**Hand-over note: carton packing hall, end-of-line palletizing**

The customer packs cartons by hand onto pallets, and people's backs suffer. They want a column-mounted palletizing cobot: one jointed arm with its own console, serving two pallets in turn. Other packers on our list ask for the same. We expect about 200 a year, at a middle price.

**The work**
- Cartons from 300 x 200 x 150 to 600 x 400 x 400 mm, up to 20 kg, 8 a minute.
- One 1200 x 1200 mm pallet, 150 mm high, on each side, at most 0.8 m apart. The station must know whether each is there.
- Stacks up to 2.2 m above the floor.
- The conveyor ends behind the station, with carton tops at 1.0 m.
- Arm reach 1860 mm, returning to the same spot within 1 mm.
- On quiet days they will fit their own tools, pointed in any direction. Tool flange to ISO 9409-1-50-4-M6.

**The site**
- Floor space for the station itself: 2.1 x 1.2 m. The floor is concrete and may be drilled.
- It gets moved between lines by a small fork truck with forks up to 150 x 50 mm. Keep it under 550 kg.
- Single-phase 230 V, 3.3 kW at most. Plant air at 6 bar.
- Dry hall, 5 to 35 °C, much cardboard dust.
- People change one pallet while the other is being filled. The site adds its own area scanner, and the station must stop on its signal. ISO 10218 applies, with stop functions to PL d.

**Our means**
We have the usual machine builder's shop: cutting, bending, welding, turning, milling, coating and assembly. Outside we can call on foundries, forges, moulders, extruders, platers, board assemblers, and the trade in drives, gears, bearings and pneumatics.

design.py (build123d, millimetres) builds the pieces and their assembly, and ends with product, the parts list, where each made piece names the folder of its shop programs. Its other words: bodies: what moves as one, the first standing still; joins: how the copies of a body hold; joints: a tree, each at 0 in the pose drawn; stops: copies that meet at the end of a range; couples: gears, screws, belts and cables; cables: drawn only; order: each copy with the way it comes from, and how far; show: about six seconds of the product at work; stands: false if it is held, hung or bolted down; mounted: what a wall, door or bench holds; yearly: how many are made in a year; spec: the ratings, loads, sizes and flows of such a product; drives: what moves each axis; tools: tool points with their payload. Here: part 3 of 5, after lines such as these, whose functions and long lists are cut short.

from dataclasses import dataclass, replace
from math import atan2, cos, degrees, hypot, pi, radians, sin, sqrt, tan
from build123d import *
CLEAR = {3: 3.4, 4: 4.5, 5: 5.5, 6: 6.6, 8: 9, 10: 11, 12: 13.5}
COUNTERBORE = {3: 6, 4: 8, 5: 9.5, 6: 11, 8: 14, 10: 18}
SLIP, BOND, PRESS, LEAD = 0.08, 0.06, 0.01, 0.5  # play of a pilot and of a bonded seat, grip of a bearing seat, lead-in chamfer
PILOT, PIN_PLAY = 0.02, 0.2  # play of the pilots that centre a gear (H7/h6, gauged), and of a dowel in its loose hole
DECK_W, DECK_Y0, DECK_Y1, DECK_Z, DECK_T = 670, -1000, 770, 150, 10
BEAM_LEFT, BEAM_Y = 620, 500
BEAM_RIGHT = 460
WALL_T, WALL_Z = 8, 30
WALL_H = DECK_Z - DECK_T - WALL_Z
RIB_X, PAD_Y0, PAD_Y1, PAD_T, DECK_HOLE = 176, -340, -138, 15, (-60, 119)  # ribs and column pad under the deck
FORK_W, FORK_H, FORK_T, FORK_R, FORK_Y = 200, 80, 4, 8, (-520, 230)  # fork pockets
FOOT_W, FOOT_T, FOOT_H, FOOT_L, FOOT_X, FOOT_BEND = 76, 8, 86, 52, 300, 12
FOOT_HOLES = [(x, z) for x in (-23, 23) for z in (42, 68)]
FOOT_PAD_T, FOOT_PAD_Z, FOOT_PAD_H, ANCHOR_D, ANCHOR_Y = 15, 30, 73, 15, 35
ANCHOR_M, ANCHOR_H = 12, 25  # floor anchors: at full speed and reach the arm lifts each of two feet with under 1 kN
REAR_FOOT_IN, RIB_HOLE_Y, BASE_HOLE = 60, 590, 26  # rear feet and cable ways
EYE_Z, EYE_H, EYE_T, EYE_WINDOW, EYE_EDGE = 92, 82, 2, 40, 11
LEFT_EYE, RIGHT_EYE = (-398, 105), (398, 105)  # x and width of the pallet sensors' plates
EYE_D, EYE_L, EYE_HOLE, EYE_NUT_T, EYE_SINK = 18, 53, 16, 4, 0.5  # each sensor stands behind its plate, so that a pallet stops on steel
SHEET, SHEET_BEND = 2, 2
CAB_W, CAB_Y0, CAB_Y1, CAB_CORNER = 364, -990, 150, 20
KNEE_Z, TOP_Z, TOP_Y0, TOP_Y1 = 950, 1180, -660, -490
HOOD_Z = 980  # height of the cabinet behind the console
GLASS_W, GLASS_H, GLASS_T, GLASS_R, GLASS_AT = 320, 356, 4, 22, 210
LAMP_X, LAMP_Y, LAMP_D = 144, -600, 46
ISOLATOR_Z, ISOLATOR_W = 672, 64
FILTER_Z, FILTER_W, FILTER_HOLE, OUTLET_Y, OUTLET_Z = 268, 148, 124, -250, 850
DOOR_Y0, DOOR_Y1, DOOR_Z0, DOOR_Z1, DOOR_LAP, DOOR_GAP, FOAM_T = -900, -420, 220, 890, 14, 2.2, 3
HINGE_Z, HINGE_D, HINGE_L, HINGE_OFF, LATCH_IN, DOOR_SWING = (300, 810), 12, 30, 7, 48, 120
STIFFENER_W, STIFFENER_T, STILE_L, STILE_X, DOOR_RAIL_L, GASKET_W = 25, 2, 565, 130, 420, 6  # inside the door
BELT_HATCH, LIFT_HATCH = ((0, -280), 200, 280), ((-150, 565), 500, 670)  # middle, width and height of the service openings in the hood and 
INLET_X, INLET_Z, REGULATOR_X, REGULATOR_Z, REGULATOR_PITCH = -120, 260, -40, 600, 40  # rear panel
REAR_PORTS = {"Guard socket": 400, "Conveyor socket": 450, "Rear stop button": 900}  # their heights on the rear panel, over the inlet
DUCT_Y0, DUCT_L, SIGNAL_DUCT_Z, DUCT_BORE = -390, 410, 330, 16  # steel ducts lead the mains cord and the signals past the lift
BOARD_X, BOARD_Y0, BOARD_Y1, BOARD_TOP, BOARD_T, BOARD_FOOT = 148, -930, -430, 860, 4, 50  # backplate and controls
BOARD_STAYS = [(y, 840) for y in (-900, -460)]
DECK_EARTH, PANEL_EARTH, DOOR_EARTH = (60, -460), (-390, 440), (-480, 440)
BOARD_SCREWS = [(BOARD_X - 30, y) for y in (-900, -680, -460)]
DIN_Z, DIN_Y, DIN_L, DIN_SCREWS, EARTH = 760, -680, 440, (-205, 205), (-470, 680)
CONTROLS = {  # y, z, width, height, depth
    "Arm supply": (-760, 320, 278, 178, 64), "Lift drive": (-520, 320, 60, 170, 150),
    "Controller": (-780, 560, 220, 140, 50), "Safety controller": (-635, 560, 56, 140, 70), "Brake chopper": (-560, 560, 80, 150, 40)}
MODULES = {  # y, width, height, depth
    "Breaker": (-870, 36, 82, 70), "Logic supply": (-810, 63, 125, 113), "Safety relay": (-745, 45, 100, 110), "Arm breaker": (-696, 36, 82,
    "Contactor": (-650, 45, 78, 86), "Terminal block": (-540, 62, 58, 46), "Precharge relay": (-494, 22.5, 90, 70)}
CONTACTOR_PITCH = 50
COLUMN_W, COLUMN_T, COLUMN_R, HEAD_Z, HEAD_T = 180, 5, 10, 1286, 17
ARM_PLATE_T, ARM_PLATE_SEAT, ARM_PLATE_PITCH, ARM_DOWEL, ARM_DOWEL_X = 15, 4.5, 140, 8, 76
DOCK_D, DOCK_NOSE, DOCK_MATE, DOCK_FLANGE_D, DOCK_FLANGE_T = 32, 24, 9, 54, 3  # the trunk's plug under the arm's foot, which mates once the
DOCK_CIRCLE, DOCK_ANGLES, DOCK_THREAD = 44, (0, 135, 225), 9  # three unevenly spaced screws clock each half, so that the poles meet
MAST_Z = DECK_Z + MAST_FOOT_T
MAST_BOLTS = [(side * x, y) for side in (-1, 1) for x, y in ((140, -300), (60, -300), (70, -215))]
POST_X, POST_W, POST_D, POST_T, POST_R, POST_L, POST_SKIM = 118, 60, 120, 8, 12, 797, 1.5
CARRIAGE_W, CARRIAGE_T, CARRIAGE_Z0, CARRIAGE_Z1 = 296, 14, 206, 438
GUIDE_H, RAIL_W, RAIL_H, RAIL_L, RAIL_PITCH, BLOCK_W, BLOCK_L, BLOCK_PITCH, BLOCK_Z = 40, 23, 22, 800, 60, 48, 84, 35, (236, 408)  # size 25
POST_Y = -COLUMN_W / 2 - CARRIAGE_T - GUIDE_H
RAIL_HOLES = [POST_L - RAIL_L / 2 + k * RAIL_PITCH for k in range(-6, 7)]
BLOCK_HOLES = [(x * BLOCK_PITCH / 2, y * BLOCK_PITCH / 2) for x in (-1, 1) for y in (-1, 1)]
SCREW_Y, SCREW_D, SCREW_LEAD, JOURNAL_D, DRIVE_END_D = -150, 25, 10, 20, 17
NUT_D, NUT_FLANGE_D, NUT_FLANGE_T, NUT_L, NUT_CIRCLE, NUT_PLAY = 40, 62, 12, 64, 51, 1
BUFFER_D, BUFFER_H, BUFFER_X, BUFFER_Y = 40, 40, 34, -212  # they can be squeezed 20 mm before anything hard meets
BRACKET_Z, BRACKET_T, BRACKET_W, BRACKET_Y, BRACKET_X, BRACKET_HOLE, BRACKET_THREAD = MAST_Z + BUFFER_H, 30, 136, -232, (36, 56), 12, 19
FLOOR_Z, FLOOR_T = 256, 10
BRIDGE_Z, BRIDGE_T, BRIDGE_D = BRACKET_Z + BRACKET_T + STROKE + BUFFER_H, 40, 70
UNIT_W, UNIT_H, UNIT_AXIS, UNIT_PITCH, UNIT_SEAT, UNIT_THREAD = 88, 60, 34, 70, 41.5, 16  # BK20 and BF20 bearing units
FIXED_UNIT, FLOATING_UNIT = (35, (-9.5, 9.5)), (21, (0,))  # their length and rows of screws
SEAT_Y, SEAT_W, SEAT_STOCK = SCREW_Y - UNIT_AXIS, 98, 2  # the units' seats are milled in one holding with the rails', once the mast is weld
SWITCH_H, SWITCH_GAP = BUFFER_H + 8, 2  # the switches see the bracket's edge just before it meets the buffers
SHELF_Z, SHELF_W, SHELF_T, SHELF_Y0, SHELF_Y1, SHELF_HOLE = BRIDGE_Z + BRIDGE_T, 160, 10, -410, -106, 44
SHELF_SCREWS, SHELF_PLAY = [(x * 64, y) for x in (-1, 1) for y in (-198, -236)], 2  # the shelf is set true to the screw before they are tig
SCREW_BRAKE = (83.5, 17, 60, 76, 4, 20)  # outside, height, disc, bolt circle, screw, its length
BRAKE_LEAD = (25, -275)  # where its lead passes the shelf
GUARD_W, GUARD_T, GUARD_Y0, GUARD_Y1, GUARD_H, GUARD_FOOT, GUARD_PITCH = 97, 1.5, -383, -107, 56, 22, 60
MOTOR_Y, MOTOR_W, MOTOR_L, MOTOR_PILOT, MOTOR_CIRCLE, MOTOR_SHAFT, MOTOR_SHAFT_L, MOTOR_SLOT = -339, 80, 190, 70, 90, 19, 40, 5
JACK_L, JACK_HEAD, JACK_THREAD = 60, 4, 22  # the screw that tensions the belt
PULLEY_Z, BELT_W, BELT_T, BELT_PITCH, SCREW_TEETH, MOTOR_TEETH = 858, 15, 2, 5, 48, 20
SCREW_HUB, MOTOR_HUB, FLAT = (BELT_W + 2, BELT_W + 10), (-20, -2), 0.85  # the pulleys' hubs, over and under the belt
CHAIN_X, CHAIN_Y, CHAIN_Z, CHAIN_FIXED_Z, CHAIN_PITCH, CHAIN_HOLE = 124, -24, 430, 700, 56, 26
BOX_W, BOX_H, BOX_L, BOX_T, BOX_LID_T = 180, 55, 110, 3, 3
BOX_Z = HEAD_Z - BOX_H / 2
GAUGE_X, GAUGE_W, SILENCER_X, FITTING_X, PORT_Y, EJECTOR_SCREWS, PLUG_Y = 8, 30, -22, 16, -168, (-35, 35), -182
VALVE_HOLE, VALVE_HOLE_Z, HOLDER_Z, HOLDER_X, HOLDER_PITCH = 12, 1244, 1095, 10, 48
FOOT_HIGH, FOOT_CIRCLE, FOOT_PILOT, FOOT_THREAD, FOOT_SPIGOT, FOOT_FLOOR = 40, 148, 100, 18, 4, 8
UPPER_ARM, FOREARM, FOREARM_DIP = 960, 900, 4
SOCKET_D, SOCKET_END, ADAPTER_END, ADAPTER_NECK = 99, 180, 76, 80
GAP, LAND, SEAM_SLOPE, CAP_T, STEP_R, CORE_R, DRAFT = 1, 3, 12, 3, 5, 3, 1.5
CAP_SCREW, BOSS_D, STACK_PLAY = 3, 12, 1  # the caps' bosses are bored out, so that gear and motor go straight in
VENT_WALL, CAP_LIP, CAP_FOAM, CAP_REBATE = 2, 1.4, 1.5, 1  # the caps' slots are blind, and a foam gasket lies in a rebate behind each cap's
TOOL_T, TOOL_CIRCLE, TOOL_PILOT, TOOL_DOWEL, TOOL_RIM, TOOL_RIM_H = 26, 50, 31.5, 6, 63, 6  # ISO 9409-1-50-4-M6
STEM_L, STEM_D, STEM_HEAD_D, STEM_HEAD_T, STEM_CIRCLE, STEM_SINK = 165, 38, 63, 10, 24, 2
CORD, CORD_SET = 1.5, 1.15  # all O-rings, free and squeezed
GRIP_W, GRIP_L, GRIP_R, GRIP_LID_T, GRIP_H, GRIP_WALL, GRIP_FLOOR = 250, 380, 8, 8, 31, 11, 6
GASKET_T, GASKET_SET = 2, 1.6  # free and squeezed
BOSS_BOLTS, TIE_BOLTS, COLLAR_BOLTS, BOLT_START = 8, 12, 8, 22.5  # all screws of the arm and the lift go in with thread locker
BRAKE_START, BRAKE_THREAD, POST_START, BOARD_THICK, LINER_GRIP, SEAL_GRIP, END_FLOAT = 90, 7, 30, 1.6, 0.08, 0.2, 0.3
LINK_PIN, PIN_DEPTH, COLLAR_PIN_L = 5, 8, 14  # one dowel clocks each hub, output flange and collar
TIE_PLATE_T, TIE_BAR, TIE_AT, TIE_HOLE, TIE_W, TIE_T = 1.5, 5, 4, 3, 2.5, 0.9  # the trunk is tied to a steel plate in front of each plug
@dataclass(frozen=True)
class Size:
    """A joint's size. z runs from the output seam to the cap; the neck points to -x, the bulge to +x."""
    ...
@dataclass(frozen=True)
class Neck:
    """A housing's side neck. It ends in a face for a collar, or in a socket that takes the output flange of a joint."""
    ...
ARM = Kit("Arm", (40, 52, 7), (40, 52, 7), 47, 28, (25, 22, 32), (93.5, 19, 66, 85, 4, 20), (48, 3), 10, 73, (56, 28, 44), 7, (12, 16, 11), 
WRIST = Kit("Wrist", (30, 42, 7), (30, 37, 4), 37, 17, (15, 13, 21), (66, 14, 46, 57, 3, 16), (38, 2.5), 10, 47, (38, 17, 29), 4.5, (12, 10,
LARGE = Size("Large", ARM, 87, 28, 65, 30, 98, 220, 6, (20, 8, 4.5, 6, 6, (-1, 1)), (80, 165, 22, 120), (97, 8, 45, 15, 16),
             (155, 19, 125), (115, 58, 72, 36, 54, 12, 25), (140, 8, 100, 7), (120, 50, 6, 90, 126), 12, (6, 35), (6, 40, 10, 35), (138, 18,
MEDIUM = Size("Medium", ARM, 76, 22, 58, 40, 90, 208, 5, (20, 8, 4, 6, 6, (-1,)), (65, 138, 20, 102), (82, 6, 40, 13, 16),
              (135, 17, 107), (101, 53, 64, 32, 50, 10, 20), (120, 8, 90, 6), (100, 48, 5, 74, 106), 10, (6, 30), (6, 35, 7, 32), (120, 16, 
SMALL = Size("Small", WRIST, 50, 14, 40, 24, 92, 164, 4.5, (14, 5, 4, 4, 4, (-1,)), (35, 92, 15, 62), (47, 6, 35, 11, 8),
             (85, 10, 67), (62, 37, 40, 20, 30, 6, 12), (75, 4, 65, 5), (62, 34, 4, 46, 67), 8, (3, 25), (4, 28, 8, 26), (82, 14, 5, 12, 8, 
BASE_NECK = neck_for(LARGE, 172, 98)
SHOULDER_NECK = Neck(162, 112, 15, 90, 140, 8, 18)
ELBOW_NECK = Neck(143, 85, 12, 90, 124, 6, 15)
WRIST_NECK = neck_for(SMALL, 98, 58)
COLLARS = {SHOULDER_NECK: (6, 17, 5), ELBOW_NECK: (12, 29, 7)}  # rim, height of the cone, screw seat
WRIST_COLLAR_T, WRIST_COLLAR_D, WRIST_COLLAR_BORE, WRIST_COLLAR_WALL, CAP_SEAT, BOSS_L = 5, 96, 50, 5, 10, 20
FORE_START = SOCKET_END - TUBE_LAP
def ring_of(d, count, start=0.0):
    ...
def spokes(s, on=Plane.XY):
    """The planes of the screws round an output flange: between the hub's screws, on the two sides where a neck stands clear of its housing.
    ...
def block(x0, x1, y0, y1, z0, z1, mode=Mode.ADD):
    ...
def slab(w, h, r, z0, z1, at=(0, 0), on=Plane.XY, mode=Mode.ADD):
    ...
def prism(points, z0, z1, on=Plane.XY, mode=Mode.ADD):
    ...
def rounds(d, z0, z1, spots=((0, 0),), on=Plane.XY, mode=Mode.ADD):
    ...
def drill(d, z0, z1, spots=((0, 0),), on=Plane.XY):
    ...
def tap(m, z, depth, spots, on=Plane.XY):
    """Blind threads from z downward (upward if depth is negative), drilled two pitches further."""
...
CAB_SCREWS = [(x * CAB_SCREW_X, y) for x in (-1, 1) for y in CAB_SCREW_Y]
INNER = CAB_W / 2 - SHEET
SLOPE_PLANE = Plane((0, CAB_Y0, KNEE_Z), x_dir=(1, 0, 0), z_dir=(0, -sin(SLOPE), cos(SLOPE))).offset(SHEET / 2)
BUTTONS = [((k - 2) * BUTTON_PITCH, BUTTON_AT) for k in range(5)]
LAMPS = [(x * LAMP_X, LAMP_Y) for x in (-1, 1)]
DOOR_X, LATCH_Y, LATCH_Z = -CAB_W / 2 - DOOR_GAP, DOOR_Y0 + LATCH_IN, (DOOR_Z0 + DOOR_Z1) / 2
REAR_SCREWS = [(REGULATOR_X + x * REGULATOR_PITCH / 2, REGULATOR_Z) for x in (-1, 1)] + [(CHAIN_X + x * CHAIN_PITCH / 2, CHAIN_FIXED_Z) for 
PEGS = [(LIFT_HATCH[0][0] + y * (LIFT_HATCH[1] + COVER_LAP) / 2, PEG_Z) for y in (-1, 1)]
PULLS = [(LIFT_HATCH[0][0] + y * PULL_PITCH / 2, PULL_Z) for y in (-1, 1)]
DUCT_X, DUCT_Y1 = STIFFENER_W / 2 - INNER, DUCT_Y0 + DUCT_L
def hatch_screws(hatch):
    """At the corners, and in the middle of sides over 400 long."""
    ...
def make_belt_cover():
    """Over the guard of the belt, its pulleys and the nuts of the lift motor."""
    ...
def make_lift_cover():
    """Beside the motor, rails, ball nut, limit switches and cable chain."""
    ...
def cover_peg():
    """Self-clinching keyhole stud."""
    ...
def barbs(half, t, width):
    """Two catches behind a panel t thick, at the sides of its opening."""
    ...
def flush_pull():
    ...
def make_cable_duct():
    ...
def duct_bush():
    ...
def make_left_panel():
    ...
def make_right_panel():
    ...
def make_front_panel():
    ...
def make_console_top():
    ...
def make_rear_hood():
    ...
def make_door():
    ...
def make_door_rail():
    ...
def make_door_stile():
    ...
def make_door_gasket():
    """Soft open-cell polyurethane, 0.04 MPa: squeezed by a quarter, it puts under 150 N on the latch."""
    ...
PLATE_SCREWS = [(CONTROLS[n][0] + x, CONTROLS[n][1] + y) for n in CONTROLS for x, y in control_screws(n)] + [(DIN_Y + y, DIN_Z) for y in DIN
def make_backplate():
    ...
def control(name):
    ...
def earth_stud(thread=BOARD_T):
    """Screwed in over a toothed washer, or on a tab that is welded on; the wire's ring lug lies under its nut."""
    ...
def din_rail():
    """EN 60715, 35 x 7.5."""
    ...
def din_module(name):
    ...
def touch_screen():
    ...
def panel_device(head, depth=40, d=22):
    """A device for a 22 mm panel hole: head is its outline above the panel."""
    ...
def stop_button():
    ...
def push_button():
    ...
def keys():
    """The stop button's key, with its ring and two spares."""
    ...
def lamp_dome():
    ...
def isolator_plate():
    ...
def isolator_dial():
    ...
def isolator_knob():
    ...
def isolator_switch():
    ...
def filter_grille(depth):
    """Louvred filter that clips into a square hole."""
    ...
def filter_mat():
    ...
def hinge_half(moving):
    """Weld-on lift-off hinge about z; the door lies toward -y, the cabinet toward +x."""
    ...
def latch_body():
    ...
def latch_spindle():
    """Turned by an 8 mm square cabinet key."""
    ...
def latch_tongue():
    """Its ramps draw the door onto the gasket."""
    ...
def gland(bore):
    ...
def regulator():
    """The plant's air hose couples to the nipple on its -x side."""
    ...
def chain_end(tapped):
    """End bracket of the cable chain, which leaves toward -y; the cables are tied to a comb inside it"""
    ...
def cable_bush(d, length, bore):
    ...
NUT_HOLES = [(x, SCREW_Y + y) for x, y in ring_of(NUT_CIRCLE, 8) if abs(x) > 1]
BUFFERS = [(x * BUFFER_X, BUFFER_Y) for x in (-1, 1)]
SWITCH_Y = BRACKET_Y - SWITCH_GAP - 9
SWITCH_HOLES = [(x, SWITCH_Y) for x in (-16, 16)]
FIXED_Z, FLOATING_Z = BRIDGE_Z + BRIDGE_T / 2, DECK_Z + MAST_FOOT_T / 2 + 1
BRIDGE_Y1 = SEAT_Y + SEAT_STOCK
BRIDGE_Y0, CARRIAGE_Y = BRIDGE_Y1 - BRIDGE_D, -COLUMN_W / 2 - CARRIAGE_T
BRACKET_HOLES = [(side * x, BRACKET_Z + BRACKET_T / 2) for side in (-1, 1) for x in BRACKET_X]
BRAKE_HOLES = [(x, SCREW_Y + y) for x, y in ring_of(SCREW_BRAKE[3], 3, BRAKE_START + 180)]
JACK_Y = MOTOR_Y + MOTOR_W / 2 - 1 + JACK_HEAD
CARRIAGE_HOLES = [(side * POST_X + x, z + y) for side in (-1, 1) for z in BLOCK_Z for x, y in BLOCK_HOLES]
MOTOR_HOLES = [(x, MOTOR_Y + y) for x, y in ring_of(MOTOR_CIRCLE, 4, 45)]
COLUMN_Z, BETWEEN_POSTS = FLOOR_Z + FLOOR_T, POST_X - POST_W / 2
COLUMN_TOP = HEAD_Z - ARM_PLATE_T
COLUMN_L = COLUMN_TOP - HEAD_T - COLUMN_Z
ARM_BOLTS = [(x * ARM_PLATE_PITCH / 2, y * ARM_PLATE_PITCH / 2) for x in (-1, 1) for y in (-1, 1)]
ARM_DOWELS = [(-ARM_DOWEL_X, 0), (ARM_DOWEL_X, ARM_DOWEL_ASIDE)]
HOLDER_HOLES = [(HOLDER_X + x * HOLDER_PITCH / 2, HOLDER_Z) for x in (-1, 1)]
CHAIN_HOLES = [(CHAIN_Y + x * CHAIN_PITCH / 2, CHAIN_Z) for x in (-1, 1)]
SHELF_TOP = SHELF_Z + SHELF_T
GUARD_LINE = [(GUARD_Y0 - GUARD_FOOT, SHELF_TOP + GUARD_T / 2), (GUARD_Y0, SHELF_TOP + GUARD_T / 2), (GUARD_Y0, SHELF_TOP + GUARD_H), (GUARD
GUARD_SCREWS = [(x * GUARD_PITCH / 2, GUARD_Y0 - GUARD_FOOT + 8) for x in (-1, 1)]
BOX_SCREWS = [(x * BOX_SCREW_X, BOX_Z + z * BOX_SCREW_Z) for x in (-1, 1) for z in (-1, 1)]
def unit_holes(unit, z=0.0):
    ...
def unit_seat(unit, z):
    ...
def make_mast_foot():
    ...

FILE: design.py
def make_mast_post():
    with BuildPart() as p:
        add(box_tube(POST_W, POST_D, POST_T, POST_R, POST_L))
        block(-POST_W, POST_W, POST_D / 2 - POST_SKIM, POST_D, 0, POST_L, Mode.SUBTRACT)
        drill(6, -POST_D / 2, POST_T - POST_D / 2, [(0, z) for z in RAIL_HOLES], Plane.XZ)
    return p.part


def make_mast_bridge():
    with BuildPart() as p:
        block(-BETWEEN_POSTS, BETWEEN_POSTS, BRIDGE_Y0, BRIDGE_Y1, 0, BRIDGE_T)
        unit_seat(FIXED_UNIT, FIXED_Z - BRIDGE_Z)
        tap(8, BRIDGE_T, 17, SHELF_SCREWS)
        tap(8, 0, -14, BUFFERS)
        tap(4, 0, -9, SWITCH_HOLES)
        tap(6, -BRIDGE_Y0, JACK_THREAD, [(0, BRIDGE_T / 2)], Plane.XZ)
    return p.part


def make_motor_shelf():
    """Carries the screw's brake, and the motor in slots."""
    with BuildPart() as p:
        slab(SHELF_W, SHELF_Y1 - SHELF_Y0, 4, 0, SHELF_T, (0, (SHELF_Y0 + SHELF_Y1) / 2))
        with BuildSketch() as slots:
            with Locations((0, MOTOR_Y)):
                SlotCenterToCenter(MOTOR_SLOT, MOTOR_PILOT + 0.5, rotation=90)
            with Locations(*MOTOR_HOLES):
                SlotCenterToCenter(MOTOR_SLOT, CLEAR[6], rotation=90)
        extrude(slots.sketch, SHELF_T, mode=Mode.SUBTRACT)
        drill(SHELF_HOLE, 0, SHELF_T, [(0, SCREW_Y)])
        drill(VALVE_HOLE, 0, SHELF_T, [BRAKE_LEAD])
        drill(CLEAR[8] + SHELF_PLAY, 0, SHELF_T, SHELF_SCREWS)
        drill(SCREW_BRAKE[4], 0, SHELF_T, BRAKE_HOLES)
        drill(5, 0, SHELF_T, GUARD_SCREWS)
    return p.part


def make_belt_guard():
    with BuildPart() as p:
        folded(GUARD_LINE, GUARD_T, SHEET_BEND, Plane.YZ, -GUARD_W / 2, GUARD_W / 2)
        drill(CLEAR[5], SHELF_TOP, SHELF_TOP + GUARD_T, GUARD_SCREWS)
    return p.part


def make_guard_side():
    with BuildPart() as p:
        block(GUARD_Y0 - GUARD_T / 2, GUARD_Y1 + GUARD_T / 2, SHELF_TOP, SHELF_TOP + GUARD_H + GUARD_T / 2, 0, GUARD_T)
    return p.part


def make_column_tube():
    w, on_front = COLUMN_W / 2, Plane.XZ.offset(COLUMN_W / 2 - COLUMN_T)
    with BuildPart() as p:
        add(box_tube(COLUMN_W, COLUMN_W, COLUMN_T, COLUMN_R, COLUMN_L))
        drill(5, 0, COLUMN_T, [(x, z - COLUMN_Z) for x, z in HOLDER_HOLES + BOX_SCREWS[::2]], on_front)
        drill(VALVE_HOLE, 0, COLUMN_T, [(0, VALVE_HOLE_Z - COLUMN_Z)], on_front)
        drill(5, w - COLUMN_T, w, [(y, z - COLUMN_Z) for y, z in CHAIN_HOLES], Plane.YZ)
        drill(CHAIN_HOLE, w - COLUMN_T, w, [(CHAIN_Y, CHAIN_Z - COLUMN_Z)], Plane.YZ)
    return p.part


def make_column_floor():
    with BuildPart() as p:
        slab(COLUMN_W, COLUMN_W, COLUMN_R, 0, FLOOR_T)
    return p.part


def make_nut_bracket():
    """Goes in with the screw and its nut, and is screwed to the carriage where it comes to lie."""
    with BuildPart() as p:
        slab(BRACKET_W, CARRIAGE_Y - BRACKET_Y, 3, 0, BRACKET_T, (0, (BRACKET_Y + CARRIAGE_Y) / 2))
        drill(NUT_D + NUT_PLAY, 0, BRACKET_T, [(0, SCREW_Y)])
        tap(6, 0, -12, NUT_HOLES)
        tap(10, -CARRIAGE_Y, -BRACKET_THREAD, [(x, z - BRACKET_Z) for x, z in BRACKET_HOLES], Plane.XZ)
    return p.part


def make_column_head():
    """The arm's seat: faced, tapped and reamed once it is welded on."""
    with BuildPart() as p:
        slab(COLUMN_W, COLUMN_W, COLUMN_R, -HEAD_T, 0)
        drill(DOCK_D, -HEAD_T, 0)
        tap(4, 0, DOCK_THREAD, DOCK_HOLES)
        drill(10, -HEAD_T, 0, ARM_BOLTS)
        drill(ARM_DOWEL, -HEAD_T, 0, ARM_DOWELS)
    return p.part


def make_arm_plate():
    """Faced on both sides and screwed under the arm's foot; the arm comes off the column with it, by the four corner screws and the valve box's upper two, and unplugs as it lifts."""
    with BuildPart() as p:
        slab(COLUMN_W, COLUMN_W, COLUMN_R, -ARM_PLATE_T, 0)
        drill(FOOT_PILOT, -ARM_PLATE_T, 0)
        drill(CLEAR[10], -ARM_PLATE_T, 0, ARM_BOLTS + ARM_FOOT_HOLES)
        drill(COUNTERBORE[10], ARM_PLATE_SEAT - ARM_PLATE_T, 0, ARM_BOLTS)
        drill(COUNTERBORE[10], -ARM_PLATE_T, -ARM_PLATE_SEAT, ARM_FOOT_HOLES)
        drill(ARM_DOWEL + PIN_PLAY, -ARM_PLATE_T, 0, ARM_DOWELS + ARM_FOOT_PIN)
        tap(5, COLUMN_W / 2, 8.5, [(x, z - HEAD_Z) for x, z in BOX_SCREWS[1::2]], Plane.XZ)
    return p.part


def make_carriage():
    with BuildPart() as p:
        slab(CARRIAGE_W, CARRIAGE_Z1 - CARRIAGE_Z0, 5, 0, CARRIAGE_T, (0, (CARRIAGE_Z0 + CARRIAGE_Z1) / 2))
        drill(BRACKET_HOLE, 0, CARRIAGE_T, BRACKET_HOLES)
        drill(CLEAR[6], 0, CARRIAGE_T, CARRIAGE_HOLES)
    return p.part


def rail_outline(play):
    w = RAIL_W / 2 + play
    half = [(w, -play), (w, 7 + play), (w - 3, 10 + play), (w - 3, 13 - play), (w, 16 - play), (w, RAIL_H + play)]
    return half + [(-x, y) for x, y in half[::-1]]


def guide_rail():
    with BuildPart() as p:
        prism(rail_outline(0), POST_L - RAIL_L, POST_L)
        drill(7, -RAIL_H, 0, [(0, z) for z in RAIL_HOLES], Plane.XZ)
        drill(11, -RAIL_H, 9 - RAIL_H, [(0, z) for z in RAIL_HOLES], Plane.XZ)
    return p.part


def guide_block():
    with BuildPart() as p:
        block(-BLOCK_W / 2, BLOCK_W / 2, 5.5, GUIDE_H, -29, 29)
        block(1 - BLOCK_W / 2, BLOCK_W / 2 - 1, 5.5, GUIDE_H - 1, -BLOCK_L / 2, BLOCK_L / 2)
        prism(rail_outline(0.02), -BLOCK_L, BLOCK_L, mode=Mode.SUBTRACT)
        drill(6, -GUIDE_H, 9 - GUIDE_H, BLOCK_HOLES, Plane.XZ)
    return p.part


LOCKNUT_Z, LOCKNUT_T, SCREW_TOP = FIXED_Z + FIXED_UNIT[0] / 2, 11, PULLEY_Z + SCREW_HUB[1]
PULLEYS = ((SCREW_Y, DRIVE_END_D, SCREW_HUB), (MOTOR_Y, MOTOR_SHAFT, MOTOR_HUB))


def ball_screw():
    """Bought with its ends machined."""
    r, journal, end, z0, z1 = SCREW_D / 2, JOURNAL_D / 2, DRIVE_END_D / 2, FLOATING_Z + FLOATING_UNIT[0] / 2, FIXED_Z - FIXED_UNIT[0] / 2
    with BuildPart() as p:
        turned([(0, z0 - 19), (journal, z0 - 19, 1), (journal, z0), (r, z0), (r, z1), (journal, z1), (journal, LOCKNUT_Z + LOCKNUT_T + 3), (end, LOCKNUT_Z + LOCKNUT_T + 3), (end, SCREW_TOP, 1), (0, SCREW_TOP)])
        block(end - FLAT, r, -r, r, SHELF_TOP + 4, SCREW_TOP, Mode.SUBTRACT)
    return p.part


def ball_nut():
    with BuildPart() as p:
        turned([(SCREW_D / 2 + 0.03, -NUT_FLANGE_T), (NUT_FLANGE_D / 2, -NUT_FLANGE_T), (NUT_FLANGE_D / 2, 0), (NUT_D / 2, 0), (NUT_D / 2, NUT_L - NUT_FLANGE_T, 1), (SCREW_D / 2 + 0.03, NUT_L - NUT_FLANGE_T)])
        drill(CLEAR[6], -NUT_FLANGE_T, 0, [(x, y - SCREW_Y) for x, y in NUT_HOLES])
    return p.part


def unit_housing(unit):
    half = unit[0] / 2
    with BuildPart() as p:
        block(-UNIT_W / 2, UNIT_W / 2, -UNIT_AXIS, 16, -half, half)
        block(-26, 26, 16, UNIT_H - UNIT_AXIS, -half, half)
        drill(30.06, -half, half)
        drill(36.06, -4.03, 4.03)
        drill(CLEAR[8], -16, UNIT_AXIS, unit_holes(unit), Plane.XZ)
        drill(COUNTERBORE[8], -16, UNIT_AXIS - UNIT_SEAT, unit_holes(unit), Plane.XZ)
    return p.part


def unit_ring(unit):
    half = unit[0] / 2
    return revolved([(JOURNAL_D / 2, -half), (15, -half), (15, -4), (18, -4), (18, 4), (15, 4), (15, half), (JOURNAL_D / 2, half)])


def pulley(teeth, bore, hub):
    """The motor's guides the belt between two flanges."""
    r = teeth * BELT_PITCH / 2 / pi - BELT_T / 2
    with BuildPart() as p:
        turned([(0, -2), (r + 3, -2), (r + 3, -0.5), (r, -0.5), (r, BELT_W + 2, 1), (0, BELT_W + 2)])
        if teeth == MOTOR_TEETH:
            rounds(2 * r + 6, BELT_W + 0.5, BELT_W + 2)
        rounds(bore + 10, *hub)
        flat_bore(bore, MOTOR_HUB[0], SCREW_HUB[1])
        drill(4, 0, r, [(0, sum(hub) / 2)], Plane.YZ)
    return p.part


def belt():
    big, small, span = SCREW_TEETH * BELT_PITCH / 2 / pi, MOTOR_TEETH * BELT_PITCH / 2 / pi, MOTOR_Y - SCREW_Y
    lean = (big - small) / -span
    with BuildPart() as p:
        for grow, mode in ((BELT_T / 2, Mode.ADD), (-BELT_T / 2, Mode.SUBTRACT)):
            a, b = big + grow, small + grow
            upper, lower = (a * sqrt(1 - lean ** 2), -a * lean), (b * sqrt(1 - lean ** 2), span - b * lean)
            with BuildSketch() as loop:
                with BuildLine():
                    ThreePointArc(upper, (0, a), (-upper[0], upper[1]))
                    Line((-upper[0], upper[1]), (-lower[0], lower[1]))
                    ThreePointArc((-lower[0], lower[1]), (0, span - b), lower)
                    Line(lower, upper)
                make_face()
            extrude(loop.sketch, BELT_W, dir=(0, 0, 1), mode=mode)
    return p.part

def servo_case():
    with BuildPart() as p:
        slab(MOTOR_W, MOTOR_W, 6, -12, 0)
        slab(MOTOR_W - 2, MOTOR_W - 2, 20, -MOTOR_L, 0)
        block(-15, 15, -MOTOR_W / 2 - 16, 0, 20 - MOTOR_L, 60 - MOTOR_L)
        rounds(MOTOR_PILOT, 0, 3)
        drill(MOTOR_SHAFT + 0.06, -60, 3)
        drill(40.06, -50.03, -19.97)
        drill(CLEAR[6], -12, 0, ring_of(MOTOR_CIRCLE, 4, 45))
        drill(12, -MOTOR_L, -12, ring_of(MOTOR_CIRCLE, 4, 45))
    return p.part


def servo_shaft():
    with BuildPart() as p:
        rounds(MOTOR_SHAFT, -58, MOTOR_SHAFT_L)
        rounds(40, -50, -20)
        block(MOTOR_SHAFT / 2 - FLAT, 20, -20, 20, PULLEY_Z + MOTOR_HUB[0] - SHELF_Z, MOTOR_SHAFT_L, Mode.SUBTRACT)
    return p.part


def buffer():
    return revolved([(0, -12), (4, -12), (4, 0), (BUFFER_D / 2, 0), (BUFFER_D / 2, BUFFER_H, 2), (0, BUFFER_H)])


def limit_switch():
    with BuildPart() as p:
        block(-21, 21, -9, 9, 0, 4)
        block(-9, 9, -9, 9, 0, SWITCH_H)
        drill(CLEAR[4], 0, 4, [(x, 0) for x, _ in SWITCH_HOLES])
    return p.part


# ---- Valve box on the column head; its own z points to the operator
BOX_Y = -COLUMN_W / 2 - BOX_L
PORT_AT = -COLUMN_W / 2 - PORT_Y
PLUG_AT = -COLUMN_W / 2 - PLUG_Y


def make_valve_box():
    with BuildPart() as p:
        add(box_tube(BOX_W, BOX_H, BOX_T, BOX_T + 1, BOX_L))
        drill(14, 0, BOX_H, [(SILENCER_X, PORT_AT), (FITTING_X, PORT_AT)], Plane.XZ)
        drill(CLEAR[4], 0, BOX_H, [(x, PORT_AT - 22) for x in EJECTOR_SCREWS], Plane.XZ)
        drill(12.5, -BOX_W, 0, [(0, PLUG_AT)], Plane.YZ)
    return p.part


def make_valve_lid():
    with BuildPart() as p:
        slab(BOX_W, BOX_H, BOX_T + 1, 0, BOX_LID_T)
        slab(GAUGE_W, GAUGE_W, 0.5, 0, BOX_LID_T, (GAUGE_X, 0), mode=Mode.SUBTRACT)
        drill(CLEAR[5], 0, BOX_LID_T, [(x, z - BOX_Z) for x, z in BOX_SCREWS])
    return p.part


def ejector():
    """z is up from the box's floor; y is measured from the ports."""
    with BuildPart() as p:
        block(-45, 45, -10, 32, 0, 20)
        block(-20, 20, 8, 32, 20, 36)
        drill(13.2, 0, 9, [(SILENCER_X, 0), (FITTING_X, 0)])
        drill(4, 0, 10, [(x, 22) for x in EJECTOR_SCREWS])
    return p.part


def pressure_switch():
    with BuildPart() as p:
        slab(GAUGE_W + 5, GAUGE_W + 5, 3, 0, 6)
        slab(GAUGE_W - 0.2, GAUGE_W - 0.2, 1, -20, 0)
        slab(22, 12, 0, 5, 6, (0, 1), mode=Mode.SUBTRACT)
        barbs(GAUGE_W / 2, BOX_LID_T, 10)
    return p.part


def pressure_display():
    with BuildPart() as p:
        slab(22, 12, 0, 5, 6, (0, 1))
    return p.part


def port_part(outline):
    """Screws into a G1/4 port through the box's floor; its z points down."""
    return revolved([(0, -BOX_T - 7), (6.6, -BOX_T - 7), (6.6, 0), *outline])


def silencer():
    """The mesh of its cage is drawn as ribs"""
    ribs = [(r, 17 + 6 * k + z) for k in range(6) for r, z in ((16, 0), (16, 3), (14.5, 3), (14.5, 6))]
    return port_part([(9, 0), (9, 8), *ribs, (9, 62), (0, 64)])


def elbow_plug():
    """With its domed knob, and the nipple that it vents by."""
    with BuildPart() as p:
        turned([(0, -10), (6, -10), (6, 0), (11, 0), (11, 34, 3), (0, 34)])
        rounds(25, -45, 20, [(0, 30)], Plane.XZ)
        fillet(p.edges().sort_by(Axis.Y)[0], 10)
        fillet(p.edges().sort_by(Axis.Y)[-1], 7)
        rounds(8, -22, 0, [(0, 7)], Plane.XZ)
    return p.part


# ---- Where things stand
def at(origin, z=(0, 0, 1), x=None):
    z = Vector(z)
    return Plane(origin, x_dir=x or ((0, 1, 0) if abs(z.normalized().X) > 0.9 else (1, 0, 0)), z_dir=z).location


X, Y, Z = Vector(1, 0, 0), Vector(0, 1, 0), Vector(0, 0, 1)
ALONG = Vector(0, cos(radians(FOREARM_DIP)), -sin(radians(FOREARM_DIP)))
SHOULDER_Z = HEAD_Z + FOOT_HIGH + LARGE.neck_z
UPPER_X = -BASE_NECK.length - LARGE.neck_z
ELBOW = Vector(UPPER_X + MEDIUM.neck_z + ADAPTER_NECK, 0, SHOULDER_Z + UPPER_ARM)
WRIST_AT = ELBOW + ALONG * FOREARM
WRIST_STEP = SMALL.neck_z + WRIST_NECK.length
ELBOW_FOLD = 170  # each way from straight; beyond it the wrist meets the shoulder


@dataclass(frozen=True)
class Joint:
    name: str
    size: Size
    neck: Neck
    place: Location
    gear: str
    ratio: int
    case: str  # the link that carries its housing
    output: str
    outward: bool  # its housing is on the link nearer the base
    range: tuple
    torque: tuple  # rated, peak
    speed: float
    clock: float = 0  # how far its output stands turned

    axis = property(lambda j: Plane(j.place).z_dir)
    bulge = property(lambda j: Plane(j.place).x_dir)
    output_face = property(lambda j: j.place * Rot(0, 0, j.clock))
    neck_face = property(lambda j: j.place * neck_plane(j.size).offset(j.neck.length).location)

    def point(j, x, y, z):
        return (j.place * Pos(x, y, z)).position


JOINTS = J1, J2, J3, J4, J5, J6 = (
    Joint("base", LARGE, BASE_NECK, at((0, 0, HEAD_Z + FOOT_HIGH)), "Base", 100, "turret", "column", False, (-180, 180), (510, 760), 180),
    Joint("shoulder", LARGE, SHOULDER_NECK, at((-BASE_NECK.length, 0, SHOULDER_Z), -X, -Z), "Shoulder", 160, "upper arm", "turret", False, (-180, 180), (815, 1147), 120, 180),
    Joint("elbow", MEDIUM, ELBOW_NECK, at(ELBOW - X * ADAPTER_NECK, -X, Z), "Elbow", 120, "upper arm", "forearm", True, (-90 - ELBOW_FOLD - FOREARM_DIP, -90 + ELBOW_FOLD - FOREARM_DIP), (450, 800), 150, FOREARM_DIP - 90),
    Joint("wrist 1", SMALL, WRIST_NECK, at(WRIST_AT - X * SMALL.neck_z, X, ALONG), "Wrist", 100, "forearm", "first wrist link", True, (-180, 180), (82, 178), 210, FOREARM_DIP - 180),
    Joint("wrist 2", SMALL, WRIST_NECK, at(WRIST_AT - X * WRIST_STEP + Y * SMALL.neck_z, -Y, -X), "Wrist", 100, "first wrist link", "second wrist link", True, (-180, 180), (82, 178), 210, -90),
    Joint("wrist 3", SMALL, WRIST_NECK, at(WRIST_AT + (Y - X) * WRIST_STEP - Z * SMALL.neck_z, Z, Y), "Wrist", 100, "second wrist link", "tool", True, (-360, 360), (82, 178), 210))
ADAPTER_PLACE = at(ELBOW + ALONG * MEDIUM.neck_z, -ALONG)
FORE_PLACE = at(ELBOW + ALONG * FORE_START, ALONG)
ELBOW_GLAND = J3.output_face * at((0, 0, -MEDIUM.spigot[1]), -Z)
UPPER_PLACE = Pos(UPPER_X, 0, SHOULDER_Z + SHOULDER_NECK.length + COLLARS[SHOULDER_NECK][1])
STEM_PLACE = J6.place * Pos(0, 0, -TOOL_T)
LID_PLACE = Pos(J6.point(0, 0, -TOOL_T - STEM_L))
VACUUM_PLACE = LID_PLACE * Pos(0, 0, -GRIP_LID_T - GASKET_SET)
FEET = [Pos(x * FOOT_X, DECK_Y0 - FOOT_PAD_T) for x in (-1, 1)] + [Pos(x, DECK_Y1 + FOOT_PAD_T) * Rot(0, 0, 180) for x in (REAR_FOOT_IN - BEAM_LEFT, BEAM_RIGHT - REAR_FOOT_IN)]
EYES = {eye: at((eye[0], BEAM_Y, EYE_Z), -Y) for eye in (LEFT_EYE, RIGHT_EYE)}
HATCHES = {BELT_HATCH: Pos(0, 0, HOOD_Z), LIFT_HATCH: at((CAB_W / 2, 0, 0), X)}
COVER_SEATS = [place * Pos(u, v) for hatch, place in HATCHES.items() for u, v in hatch_screws(hatch)]
GLASS = SLOPE_PLANE.offset(GLASS_T).location
DOOR_PLACE = at((DOOR_X, (DOOR_Y0 + DOOR_Y1) / 2, LATCH_Z), -X, -Y)
LATCH_PLACE = at((DOOR_X - SHEET, LATCH_Y, LATCH_Z), -X, -Y)
HINGE_AT = (DOOR_X - HINGE_D / 2, DOOR_Y1 + HINGE_OFF)
INLET = at((INLET_X, CAB_Y1, INLET_Z), Y)
REAR_PLACES = {name: at((INLET_X, CAB_Y1, z), Y) for name, z in REAR_PORTS.items()}
BOARD_FACE, STAY_L = BOARD_X - BOARD_T / 2, INNER - BOARD_X - BOARD_T / 2


def on_plate(y, z, up=0.0):
    return at((BOARD_FACE - up, y, z), -X, -Y)


def seats(group, z=None, circle=None, count=1, start=BOLT_START, output=False):
    """Places in each joint of a size, kit or gear: at the height that z gives, or round a bolt circle there."""
    return [j.place * Rot(0, 0, j.clock * output) * Pos(x, y, z(j.size) if z else 0) for j in JOINTS if group in (j.size, j.size.kit, j.gear) for x, y in (ring_of(circle, count, start) if circle else [(0, 0)])]


def gear_dowels(s):
    return [place * Pos(*spot[0], z) for place in seats(s) for spot, z in ((s.lower_pin, s.lower_pin_z), (s.upper_pin, s.ring_z - s.pins[2]))]


def hub_dowels(s):
    return [place * Pos(*s.hub_pin[0], LAND - PIN_DEPTH) for place in seats(s, output=True)]


def hub_screw_seats(s):
    return [place * at((x, y, s.hub_seat), -Z) for place in seats(s, output=True) for x, y in s.hub_holes]


def spoke_seats(s, faces, r=None):
    """Where the radial screws bear in sockets with these faces, or the places at r on their axes."""
    return [spoke.offset(r or s.spigot[0] / 2 + s.spigot[5]).location for face in faces for spoke in spokes(s, Plane(face))]


def plug_seats(j, d):
    """Flush with the outside of the socket, d across, that takes joint j."""
    return spoke_seats(j.size, [j.output_face], sqrt(d * d - COUNTERBORE[j.size.spigot[2]] ** 2) / 2)


def gear_seals(s):
    return [place * Pos(0, 0, z + CORD_SET / 2) for place in seats(s) for z in gear_seal_seats(s)]


def gasket_seats(places, s):
    return [place * gasket_plane(s).offset(CAP_REBATE - CAP_FOAM).location for place in places]


def board_screw_seats(k):
    """Two hold the tie plate, whose posts hold the board; the third holds the board itself."""
    return [j.place * Pos(x, y, j.size.tie_plate_z + TIE_PLATE_T if n < 2 else j.size.board_z + BOARD_THICK) for j in JOINTS if j.size.kit is k for n, (x, y) in enumerate(k.posts)]


def cap_screw_seats(place, s):
    return [place * Pos(x, y, s.seam(x) + CAP_SEAT) for x, y in s.cap_screws]


def sockets(names, kits=(ARM, WRIST)):
    return [j.place * Pos(0, 0, j.size.board_z) * socket_place(j.size.kit, name) for j in JOINTS if j.size.kit in kits for name in names]


def across(place, z, r, way):
    """Two screws that face each other through a tube's wall."""
    return [place * at(way * r * k + Z * z, way * k) for k in (-1, 1)]


def lot(piece, places):
    return [place * piece for place in places]


if __name__ == "__main__":
    assembly = Compound(children=[
        Pos(0, 0, DECK_Z - DECK_T) * make_deck_plate(),  # Deck plate-1
        at((0, DECK_Y0 + WALL_T, 0), -Y) * make_front_wall(),  # Front wall-1
        at((0, DECK_Y1, 0), -Y) * make_rear_wall(),  # Rear wall-1
        *lot(make_side_wall(), [at((x, 0, 0), X) for x in (-DECK_W / 2, DECK_W / 2 - WALL_T)]),  # Side wall
        *lot(make_spine_rib(), [at((x, 0, 0), X) for x in (-RIB_X - WALL_T, RIB_X)]),  # Spine rib
        *lot(make_cross_rib(), [at((0, y, 0), -Y) for y in (PAD_Y0, PAD_Y1 + WALL_T)]),  # Cross rib
        at((0, BEAM_Y + WALL_T, 0), -Y) * make_beam_wall(),  # Beam wall-1
        at((0, BEAM_Y + WALL_T, 0), -Y) * make_short_beam_wall(),  # Short beam wall-1
        *lot(make_beam_end(), [at((x, 0, 0), X) for x in (-BEAM_LEFT, BEAM_RIGHT - WALL_T)]),  # Beam end
        *lot(make_fork_pocket(), [at((-DECK_W / 2, y, WALL_Z + WALL_H / 2), X) for y in FORK_Y]),  # Fork pocket
        Pos(0, 0, DECK_Z - DECK_T - PAD_T) * make_column_pad(),  # Column pad-1
        *lot(make_foot_pad(), [foot * at((0, FOOT_PAD_T, 0), -Y) for foot in FEET]),  # Foot pad
        *lot(make_foot_bracket(), FEET),  # Foot bracket
        *lot(washer(10.5, 20, 2), [foot * at((x, -FOOT_T, z), -Y) for foot in FEET for x, z in FOOT_HOLES]),  # Foot washer
        *lot(cap_screw(10, 20), [foot * at((x, -FOOT_T - 2, z), -Y) for foot in FEET for x, z in FOOT_HOLES]),  # Foot screw
        *lot(floor_anchor(), [foot * Pos(0, -ANCHOR_Y) for foot in FEET]),  # Floor anchor
        *lot(washer(13, 24, 2.5), [foot * Pos(0, -ANCHOR_Y, FOOT_T) for foot in FEET]),  # Anchor washer
        *lot(nut(ANCHOR_M, 18, 10.8), [foot * Pos(0, -ANCHOR_Y, FOOT_T + 2.5) for foot in FEET]),  # Anchor nut
        *lot(cable_bush(BASE_HOLE, DECK_T, 10), [Pos(*DECK_HOLE, DECK_Z), *[at((side * (RIB_X + WALL_T), RIB_HOLE_Y, EYE_Z), side * X) for side in (-1, 1)]]),  # Base bush
        *lot(make_sensor_plate(), [EYES[LEFT_EYE], EYES[RIGHT_EYE]]),  # Sensor plate
        *lot(button_screw(5, 10), [place * Pos(x, z, EYE_T) for eye, place in EYES.items() for x, z in eye_screws(eye)]),  # Sensor plate screw
        *lot(revolved([(0, -EYE_L), (EYE_D / 2, -EYE_L, 1), (EYE_D / 2, 0, LEAD), (0, 0)]), [place * Pos(0, 0, -EYE_SINK) for place in EYES.values()]),  # Pallet sensor
        *lot(nut(EYE_D, 24, EYE_NUT_T), [place * Pos(0, 0, -k * EYE_NUT_T) for k in (1, 2) for place in EYES.values()]),  # Sensor nut
        Pos(0, 0, DECK_Z) * make_mast_foot(),  # Mast foot-1
        *lot(make_mast_post(), [Pos(side * POST_X, POST_Y + POST_SKIM - POST_D / 2, MAST_Z) for side in (-1, 1)]),  # Mast post
        Pos(0, 0, BRIDGE_Z) * make_mast_bridge(),  # Mast bridge-1
        Pos(0, 0, SHELF_Z) * make_motor_shelf(),  # Motor shelf-1
        *lot(washer(8.4, 16, 1.6), [Pos(x, y, SHELF_TOP) for x, y in SHELF_SCREWS]),  # Shelf washer
        *lot(cap_screw(8, 25), [Pos(x, y, SHELF_TOP + 1.6) for x, y in SHELF_SCREWS]),  # Shelf screw
        *lot(cap_screw(12, 50), [Pos(x, y, MAST_Z) for x, y in MAST_BOLTS]),  # Mast bolt
        *lot(guide_rail(), [Pos(side * POST_X, POST_Y, MAST_Z) for side in (-1, 1)]),  # Guide rail
        *lot(cap_screw(6, 20), [at((side * POST_X, POST_Y + RAIL_H - 9, MAST_Z + z), Y) for side in (-1, 1) for z in RAIL_HOLES]),  # Rail screw
        *lot(guide_block(), [Pos(side * POST_X, POST_Y, z) for side in (-1, 1) for z in BLOCK_Z]),  # Guide block
        Pos(0, SCREW_Y, FLOATING_Z) * unit_housing(FLOATING_UNIT),  # Floating bearing-1
        Pos(0, SCREW_Y, FLOATING_Z) * unit_ring(FLOATING_UNIT),  # Floating bearing ring-1
        Pos(0, SCREW_Y, FIXED_Z) * unit_housing(FIXED_UNIT),  # Screw bearing-1
        Pos(0, SCREW_Y, FIXED_Z) * unit_ring(FIXED_UNIT),  # Screw bearing ring-1
        *lot(cap_screw(8, 55), [at((x, SEAT_Y + UNIT_SEAT, z), Y) for x, z in unit_holes(FIXED_UNIT, FIXED_Z) + unit_holes(FLOATING_UNIT, FLOATING_Z)]),  # Bearing unit screw
        Pos(0, SCREW_Y) * ball_screw(),  # Ball screw-1
        Pos(0, SCREW_Y, BRACKET_Z) * ball_nut(),  # Ball nut-1
        Pos(0, 0, BRACKET_Z) * make_nut_bracket(),  # Nut bracket-1
        *lot(cap_screw(6, 22), [at((x, y, BRACKET_Z - NUT_FLANGE_T), -Z) for x, y in NUT_HOLES]),  # Nut screw
        *lot(cap_screw(10, 30), [at((x, -COLUMN_W / 2, z), Y) for x, z in BRACKET_HOLES]),  # Bracket screw
        Pos(0, SCREW_Y, SHELF_TOP) * Rot(0, 0, 180) * brake_body(SCREW_BRAKE, DRIVE_END_D),  # Screw brake-1
        Pos(0, SCREW_Y, SHELF_TOP) * brake_disc(SCREW_BRAKE, DRIVE_END_D),  # Screw brake disc-1
        *lot(cap_screw(*SCREW_BRAKE[4:6]), [Pos(x, y, SHELF_TOP + SCREW_BRAKE[1] - SCREW_BRAKE[4] - 0.5) for x, y in BRAKE_HOLES]),  # Lift brake screw
        at((0, JACK_Y, FIXED_Z), -Y) * hex_screw(6, 10, JACK_HEAD, JACK_L),  # Jack screw-1
        at((0, BRIDGE_Y0, FIXED_Z), -Y) * nut(6, 10, 5.2),  # Jack nut-1
        Pos(0, SCREW_Y, LOCKNUT_Z) * nut(JOURNAL_D, 26, LOCKNUT_T),  # Locknut-1
        Pos(0, SCREW_Y, PULLEY_Z) * pulley(SCREW_TEETH, DRIVE_END_D, SCREW_HUB),  # Screw pulley-1
        Pos(0, MOTOR_Y, PULLEY_Z) * pulley(MOTOR_TEETH, MOTOR_SHAFT, MOTOR_HUB),  # Motor pulley-1
        *lot(set_screw(4, 5), [at((bore / 2 - FLAT + 5, y, PULLEY_Z + sum(hub) / 2), X) for y, bore, hub in PULLEYS]),  # Pulley screw
        Pos(0, SCREW_Y, PULLEY_Z) * belt(),  # Belt-1
        Pos(0, MOTOR_Y, SHELF_Z) * servo_case(),  # Lift motor-1
        Pos(0, MOTOR_Y, SHELF_Z) * servo_shaft(),  # Lift motor shaft-1
        *lot(cap_screw(6, 30), [at((x, y, SHELF_Z - 12), -Z) for x, y in MOTOR_HOLES]),  # Motor screw
        *lot(nut(6, 10, 5.2), [Pos(x, y, SHELF_TOP) for x, y in MOTOR_HOLES]),  # Motor nut
        Pos() * make_belt_guard(),  # Belt guard-1
        *lot(make_guard_side(), [at((x, 0, 0), X) for x in (-GUARD_W / 2 - GUARD_T, GUARD_W / 2)]),  # Guard side
        *lot(button_screw(5, 10), [Pos(x, y, SHELF_TOP + GUARD_T) for x, y in GUARD_SCREWS]),  # Guard screw
        *lot(buffer(), [at((x, y, z), way) for z, way in ((MAST_Z, Z), (BRIDGE_Z, -Z)) for x, y in BUFFERS]),  # Buffer
        *lot(limit_switch(), [at((0, SWITCH_Y, MAST_Z)), at((0, SWITCH_Y, BRIDGE_Z), -Z)]),  # Limit switch
        *lot(cap_screw(4, 10), [*[at((x, y, MAST_Z + 4)) for x, y in SWITCH_HOLES], *[at((x, y, BRIDGE_Z - 4), -Z) for x, y in SWITCH_HOLES]]),  # Switch screw
        Pos(0, 0, COLUMN_Z) * make_column_tube(),  # Column tube-1
        Pos(0, 0, FLOOR_Z) * make_column_floor(),  # Column floor-1
        Pos(0, 0, COLUMN_TOP) * make_column_head(),  # Column head-1
        *lot(dowel(ARM_DOWEL, 24), [Pos(x, y, COLUMN_TOP - 12) for x, y in ARM_DOWELS]),  # Arm dowel
        Pos(0, 0, COLUMN_TOP) * dock_half(False),  # Column socket-1
        at((0, -COLUMN_W / 2, 0), -Y) * make_carriage(),  # Carriage-1
        *lot(cap_screw(6, 20), [at((x, -COLUMN_W / 2, z), Y) for x, z in CARRIAGE_HOLES]),  # Carriage screw
        at((COLUMN_W / 2, CHAIN_Y, CHAIN_Z), X) * cable_bush(CHAIN_HOLE, COLUMN_T + 2, 22),  # Cable bush-1
        *lot(cable_bush(VALVE_HOLE, COLUMN_T + 2, 8), [at((0, -COLUMN_W / 2, VALVE_HOLE_Z), -Y), Pos(*BRAKE_LEAD, SHELF_TOP)]),  # Valve bush
        at((COLUMN_W / 2, CHAIN_Y, CHAIN_Z), X) * chain_end(False),  # Moving chain end-1
        *lot(cap_screw(5, 10), [at((COLUMN_W / 2 + 4, y, z), X) for y, z in CHAIN_HOLES]),  # Chain screw
        at((0, -COLUMN_W / 2, BOX_Z), -Y) * make_valve_box(),  # Valve box-1
        at((0, BOX_Y, BOX_Z), -Y) * make_valve_lid(),  # Valve lid-1
        *lot(cap_screw(5, 120), [at((x, BOX_Y - BOX_LID_T, z), -Y) for x, z in BOX_SCREWS]),  # Lid screw
        Pos(0, PORT_Y, HEAD_Z - BOX_H + BOX_T) * ejector(),  # Ejector-1
        *lot(button_screw(4, 10), [at((x, PORT_Y + 22, HEAD_Z - BOX_H), -Z) for x in EJECTOR_SCREWS]),  # Ejector screw
        at((SILENCER_X, PORT_Y, HEAD_Z - BOX_H), -Z) * silencer(),  # Silencer-1
        at((FITTING_X, PORT_Y, HEAD_Z - BOX_H), -Z) * port_part([(12, 0), (12, 30, 2), (9, 30), (9, 34), (11, 34, LEAD), (11, 39, LEAD), (9, 39), (9, 42, 1), (0, 42)]),  # Vacuum fitting-1
        at((GAUGE_X, BOX_Y - BOX_LID_T, BOX_Z), -Y) * pressure_switch(),  # Pressure switch-1
        at((GAUGE_X, BOX_Y - BOX_LID_T, BOX_Z), -Y) * pressure_display(),  # Pressure display-1
        at((-BOX_W / 2, PLUG_Y, BOX_Z), -X, -Y) * elbow_plug(),  # Air elbow-1
        at((BOX_T - BOX_W / 2, PLUG_Y, BOX_Z), X) * nut(12, 18, 6),  # Elbow nut-1
        Pos(HOLDER_X, -COLUMN_W / 2, HOLDER_Z) * wall_holder(),  # Column hose holder-1
        *lot(button_screw(5, 10), [at((x, -COLUMN_W / 2 - 4, z), -Y) for x, z in HOLDER_HOLES]),  # Holder screw
        Pos() * make_left_panel(),  # Left panel-1
        Pos() * make_right_panel(),  # Right panel-1
        Pos() * make_front_panel(),  # Front panel-1
        Pos() * make_console_top(),  # Console top-1
        Pos() * make_rear_hood(),  # Rear hood-1
        HATCHES[BELT_HATCH] * make_belt_cover(),  # Belt cover-1
        HATCHES[LIFT_HATCH] * make_lift_cover(),  # Lift cover-1
        *lot(cover_peg(), [HATCHES[LIFT_HATCH] * Pos(*spot) for spot in PEGS]),  # Cover peg
        *lot(flush_pull(), [HATCHES[LIFT_HATCH] * Pos(*spot, SHEET) for spot in PULLS]),  # Cover grip
        *lot(make_cable_duct(), [at((DUCT_X, DUCT_Y0, z), Y) for z in (INLET_Z, SIGNAL_DUCT_Z)]),  # Cable duct
        *lot(duct_bush(), [at((DUCT_X, y, z), way) for y, way in ((DUCT_Y0, -Y), (DUCT_Y1, Y)) for z in (INLET_Z, SIGNAL_DUCT_Z)]),  # Duct bush
        *lot(clinch_nut(), [seat * at((0, 0, -SHEET), -Z) for seat in COVER_SEATS]),  # Cover nut
        *lot(button_screw(5, 8), [seat * Pos(0, 0, SHEET) for seat in COVER_SEATS]),  # Cover screw
        Pos() * make_backplate(),  # Backplate-1
        *lot(standoff(4, 7, STAY_L, BOARD_T), [at((INNER - STAY_L, y, z), X) for y, z in BOARD_STAYS]),  # Backplate stay
        *lot(button_screw(4, 8), [at((CAB_W / 2, y, z), X) for y, z in BOARD_STAYS]),  # Stay screw
        *lot(button_screw(6, 12), [*[Pos(x, y, DECK_Z + SHEET) for x, y in CAB_SCREWS], *[Pos(x, y, DECK_Z + BOARD_T) for x, y in BOARD_SCREWS]]),  # Deck screw
        DOOR_PLACE * make_door(),  # Door-1
        *lot(make_door_rail(), [DOOR_PLACE * at((-DOOR_RAIL_L / 2, y * (STILE_L + STIFFENER_W) / 2, -STIFFENER_W / 2), X) for y in (-1, 1)]),  # Door rail

        DOOR_PLACE * at((STILE_X, -STILE_L / 2, -STIFFENER_W / 2), Y) * make_door_stile(),  # Door stile-1
        DOOR_PLACE * Pos(0, 0, -FOAM_T) * make_door_gasket(),  # Door gasket-1
        *lot(hinge_half(False), [Pos(*HINGE_AT, z) for z in HINGE_Z]),  # Hinge pin
        *lot(hinge_half(True), [Pos(*HINGE_AT, z) for z in HINGE_Z]),  # Hinge knuckle
        LATCH_PLACE * latch_body(),  # Latch body-1
        LATCH_PLACE * latch_spindle(),  # Latch spindle-1
        LATCH_PLACE * latch_tongue(),  # Latch tongue-1
        LATCH_PLACE * at((0, 0, -22), -Z) * button_screw(5, 10),  # Latch screw-1
        SLOPE_PLANE.location * touch_screen(),  # Touch screen-1
        GLASS * Pos(*BUTTONS[0]) * stop_button(),  # Stop button-1
        GLASS * Pos(*BUTTONS[0]) * keys(),  # Keys-1
        *lot(push_button(), [GLASS * Pos(*spot) for spot in BUTTONS[1:3]]),  # Push button
        GLASS * Pos(*BUTTONS[3]) * push_button(),  # Release button-1
        GLASS * Pos(*BUTTONS[4]) * panel_device([(14, 0), (14, 7, 1.5), (0, 7)]),  # USB port-1
        *lot(panel_device([(LAMP_D / 2, 0), (LAMP_D / 2, 22), (0, 22)], 25), [Pos(x, y, TOP_Z) for x, y in LAMPS]),  # Lamp base
        *lot(lamp_dome(), [Pos(x, y, TOP_Z + 22) for x, y in LAMPS]),  # Lamp dome
        REAR_PLACES["Guard socket"] * panel_device([(14, 0), (14, 3), (6, 3), (6, 16, 1), (0, 16)], 30),  # Guard socket-1
        REAR_PLACES["Conveyor socket"] * panel_device([(14, 0), (14, 3), (6, 3), (6, 14, 1), (0, 14)], 30),  # Conveyor socket-1
        REAR_PLACES["Rear stop button"] * panel_device([(14, 0), (14, 6), (10, 6), (10, 14), (20, 14), (20, 24, 4), (0, 24)], 30),  # Rear stop button-1
        *lot(nut(22, 26, 4), [*[SLOPE_PLANE.location * Pos(x, y, -SHEET - 4) for x, y in BUTTONS], *[Pos(x, y, TOP_Z - SHEET - 4) for x, y in LAMPS], *[place * Pos(0, 0, -SHEET - 4) for place in (LATCH_PLACE, *REAR_PLACES.values())]]),  # Panel nut
        at((0, CAB_Y0, ISOLATOR_Z), -Y) * isolator_plate(),  # Isolator plate-1
        at((0, CAB_Y0, ISOLATOR_Z), -Y) * isolator_dial(),  # Isolator dial-1
        at((0, CAB_Y0, ISOLATOR_Z), -Y) * isolator_knob(),  # Isolator knob-1
        at((0, CAB_Y0 + SHEET, ISOLATOR_Z), -Y) * isolator_switch(),  # Isolator switch-1
        at((0, CAB_Y0, FILTER_Z), -Y) * filter_grille(62),  # Filter fan-1
        at((-CAB_W / 2, OUTLET_Y, OUTLET_Z), -X, -Y) * filter_grille(20),  # Outlet filter-1
        at((0, CAB_Y0, FILTER_Z), -Y) * filter_mat(),  # Fan filter mat-1
        at((-CAB_W / 2, OUTLET_Y, OUTLET_Z), -X, -Y) * filter_mat(),  # Outlet filter mat-1
        INLET * gland(10),  # Gland-1
        INLET * Pos(0, 0, -SHEET - 4) * nut(20, 24, 4),  # Gland nut-1
        at((REGULATOR_X, CAB_Y1, REGULATOR_Z), Y, -X) * regulator(),  # Regulator-1
        at((CHAIN_X, CAB_Y1 - SHEET, CHAIN_FIXED_Z), -Y) * chain_end(True),  # Fixed chain end-1
        *lot(button_screw(5, 10), [*[at((x, CAB_Y1 - SHEET, z), -Y) for x, z in REAR_SCREWS[:2]], *[at((x, CAB_Y1, z), Y) for x, z in REAR_SCREWS[2:]]]),  # Rear screw
        on_plate(*CONTROLS["Arm supply"][:2]) * control("Arm supply"),  # Arm supply-1
        on_plate(*CONTROLS["Lift drive"][:2]) * control("Lift drive"),  # Lift drive-1
        on_plate(*CONTROLS["Controller"][:2]) * control("Controller"),  # Controller-1
        on_plate(*CONTROLS["Safety controller"][:2]) * control("Safety controller"),  # Safety controller-1
        on_plate(*CONTROLS["Brake chopper"][:2]) * control("Brake chopper"),  # Brake chopper-1
        on_plate(DIN_Y, DIN_Z) * din_rail(),  # DIN rail-1
        *lot(earth_stud(), [on_plate(*EARTH), Pos(*DECK_EARTH, DECK_Z)]),  # Earth stud
        *lot(earth_stud(0), [at((-INNER, *PANEL_EARTH), X, -Y), at((DOOR_X, *DOOR_EARTH), X, -Y)]),  # Welded earth stud
        on_plate(MODULES["Breaker"][0], DIN_Z) * din_module("Breaker"),  # Breaker-1
        on_plate(MODULES["Arm breaker"][0], DIN_Z) * din_module("Arm breaker"),  # Arm breaker-1
        *lot(din_module("Contactor"), [on_plate(MODULES["Contactor"][0] + k * CONTACTOR_PITCH, DIN_Z) for k in range(2)]),  # Contactor
        on_plate(MODULES["Safety relay"][0], DIN_Z) * din_module("Safety relay"),  # Safety relay-1
        on_plate(MODULES["Logic supply"][0], DIN_Z) * din_module("Logic supply"),  # Logic supply-1
        on_plate(MODULES["Terminal block"][0], DIN_Z) * din_module("Terminal block"),  # Terminal block-1
        on_plate(MODULES["Precharge relay"][0], DIN_Z) * din_module("Precharge relay"),  # Precharge relay-1
        *lot(button_screw(4, 6), [on_plate(y, z, 1 if z == DIN_Z else 2) for y, z in PLATE_SCREWS]),  # Plate screw
        Pos(0, 0, HEAD_Z) * make_arm_foot(),  # Arm foot-1
        at((0, 0, HEAD_Z - FOOT_SPIGOT), -Z) * dock_half(True),  # Foot plug-1
        *lot(button_screw(4, 10), [*[Pos(x, y, COLUMN_TOP + DOCK_FLANGE_T) for x, y in DOCK_HOLES], *[at((x, y, HEAD_Z - FOOT_SPIGOT - DOCK_FLANGE_T), -Z) for x, y in DOCK_HOLES]]),  # Dock screw
        Pos(0, 0, HEAD_Z) * make_arm_plate(),  # Arm plate-1
        Pos(*ARM_FOOT_PIN[0], HEAD_Z + FOOT_PIN_DEPTH - 20) * dowel(ARM_DOWEL, 20),  # Foot dowel-1
        *lot(cap_screw(10, 20), [at((x, y, HEAD_Z - ARM_PLATE_SEAT), -Z) for x, y in ARM_FOOT_HOLES]),  # Arm foot screw
        *lot(cap_screw(10, 20), [Pos(x, y, COLUMN_TOP + ARM_PLATE_SEAT) for x, y in ARM_BOLTS]),  # Arm plate screw
        J1.place * make_base_housing(),  # Base housing-1
        J2.place * make_shoulder_housing(),  # Shoulder housing-1
        J3.place * make_elbow_housing(),  # Elbow housing-1
        *lot(make_wrist_housing(), seats(SMALL)),  # Wrist housing
        ADAPTER_PLACE * make_elbow_adapter(),  # Elbow adapter-1
        *lot(make_large_cap(), seats(LARGE)),  # Large cap
        *lot(make_large_cap_gasket(), gasket_seats(seats(LARGE), LARGE)),  # Large cap gasket
        *lot(cap_screw(CAP_SCREW, 20), [seat for place in seats(LARGE) for seat in cap_screw_seats(place, LARGE)]),  # Large cap screw
        *lot(make_large_hub(), seats(LARGE, output=True)),  # Large hub
        *lot(make_large_output_flange(), seats(LARGE, output=True)),  # Large output flange
        *lot(cap_screw(*LARGE.spigot[2:4]), spoke_seats(LARGE, seats(LARGE, output=True))),  # Large flange screw
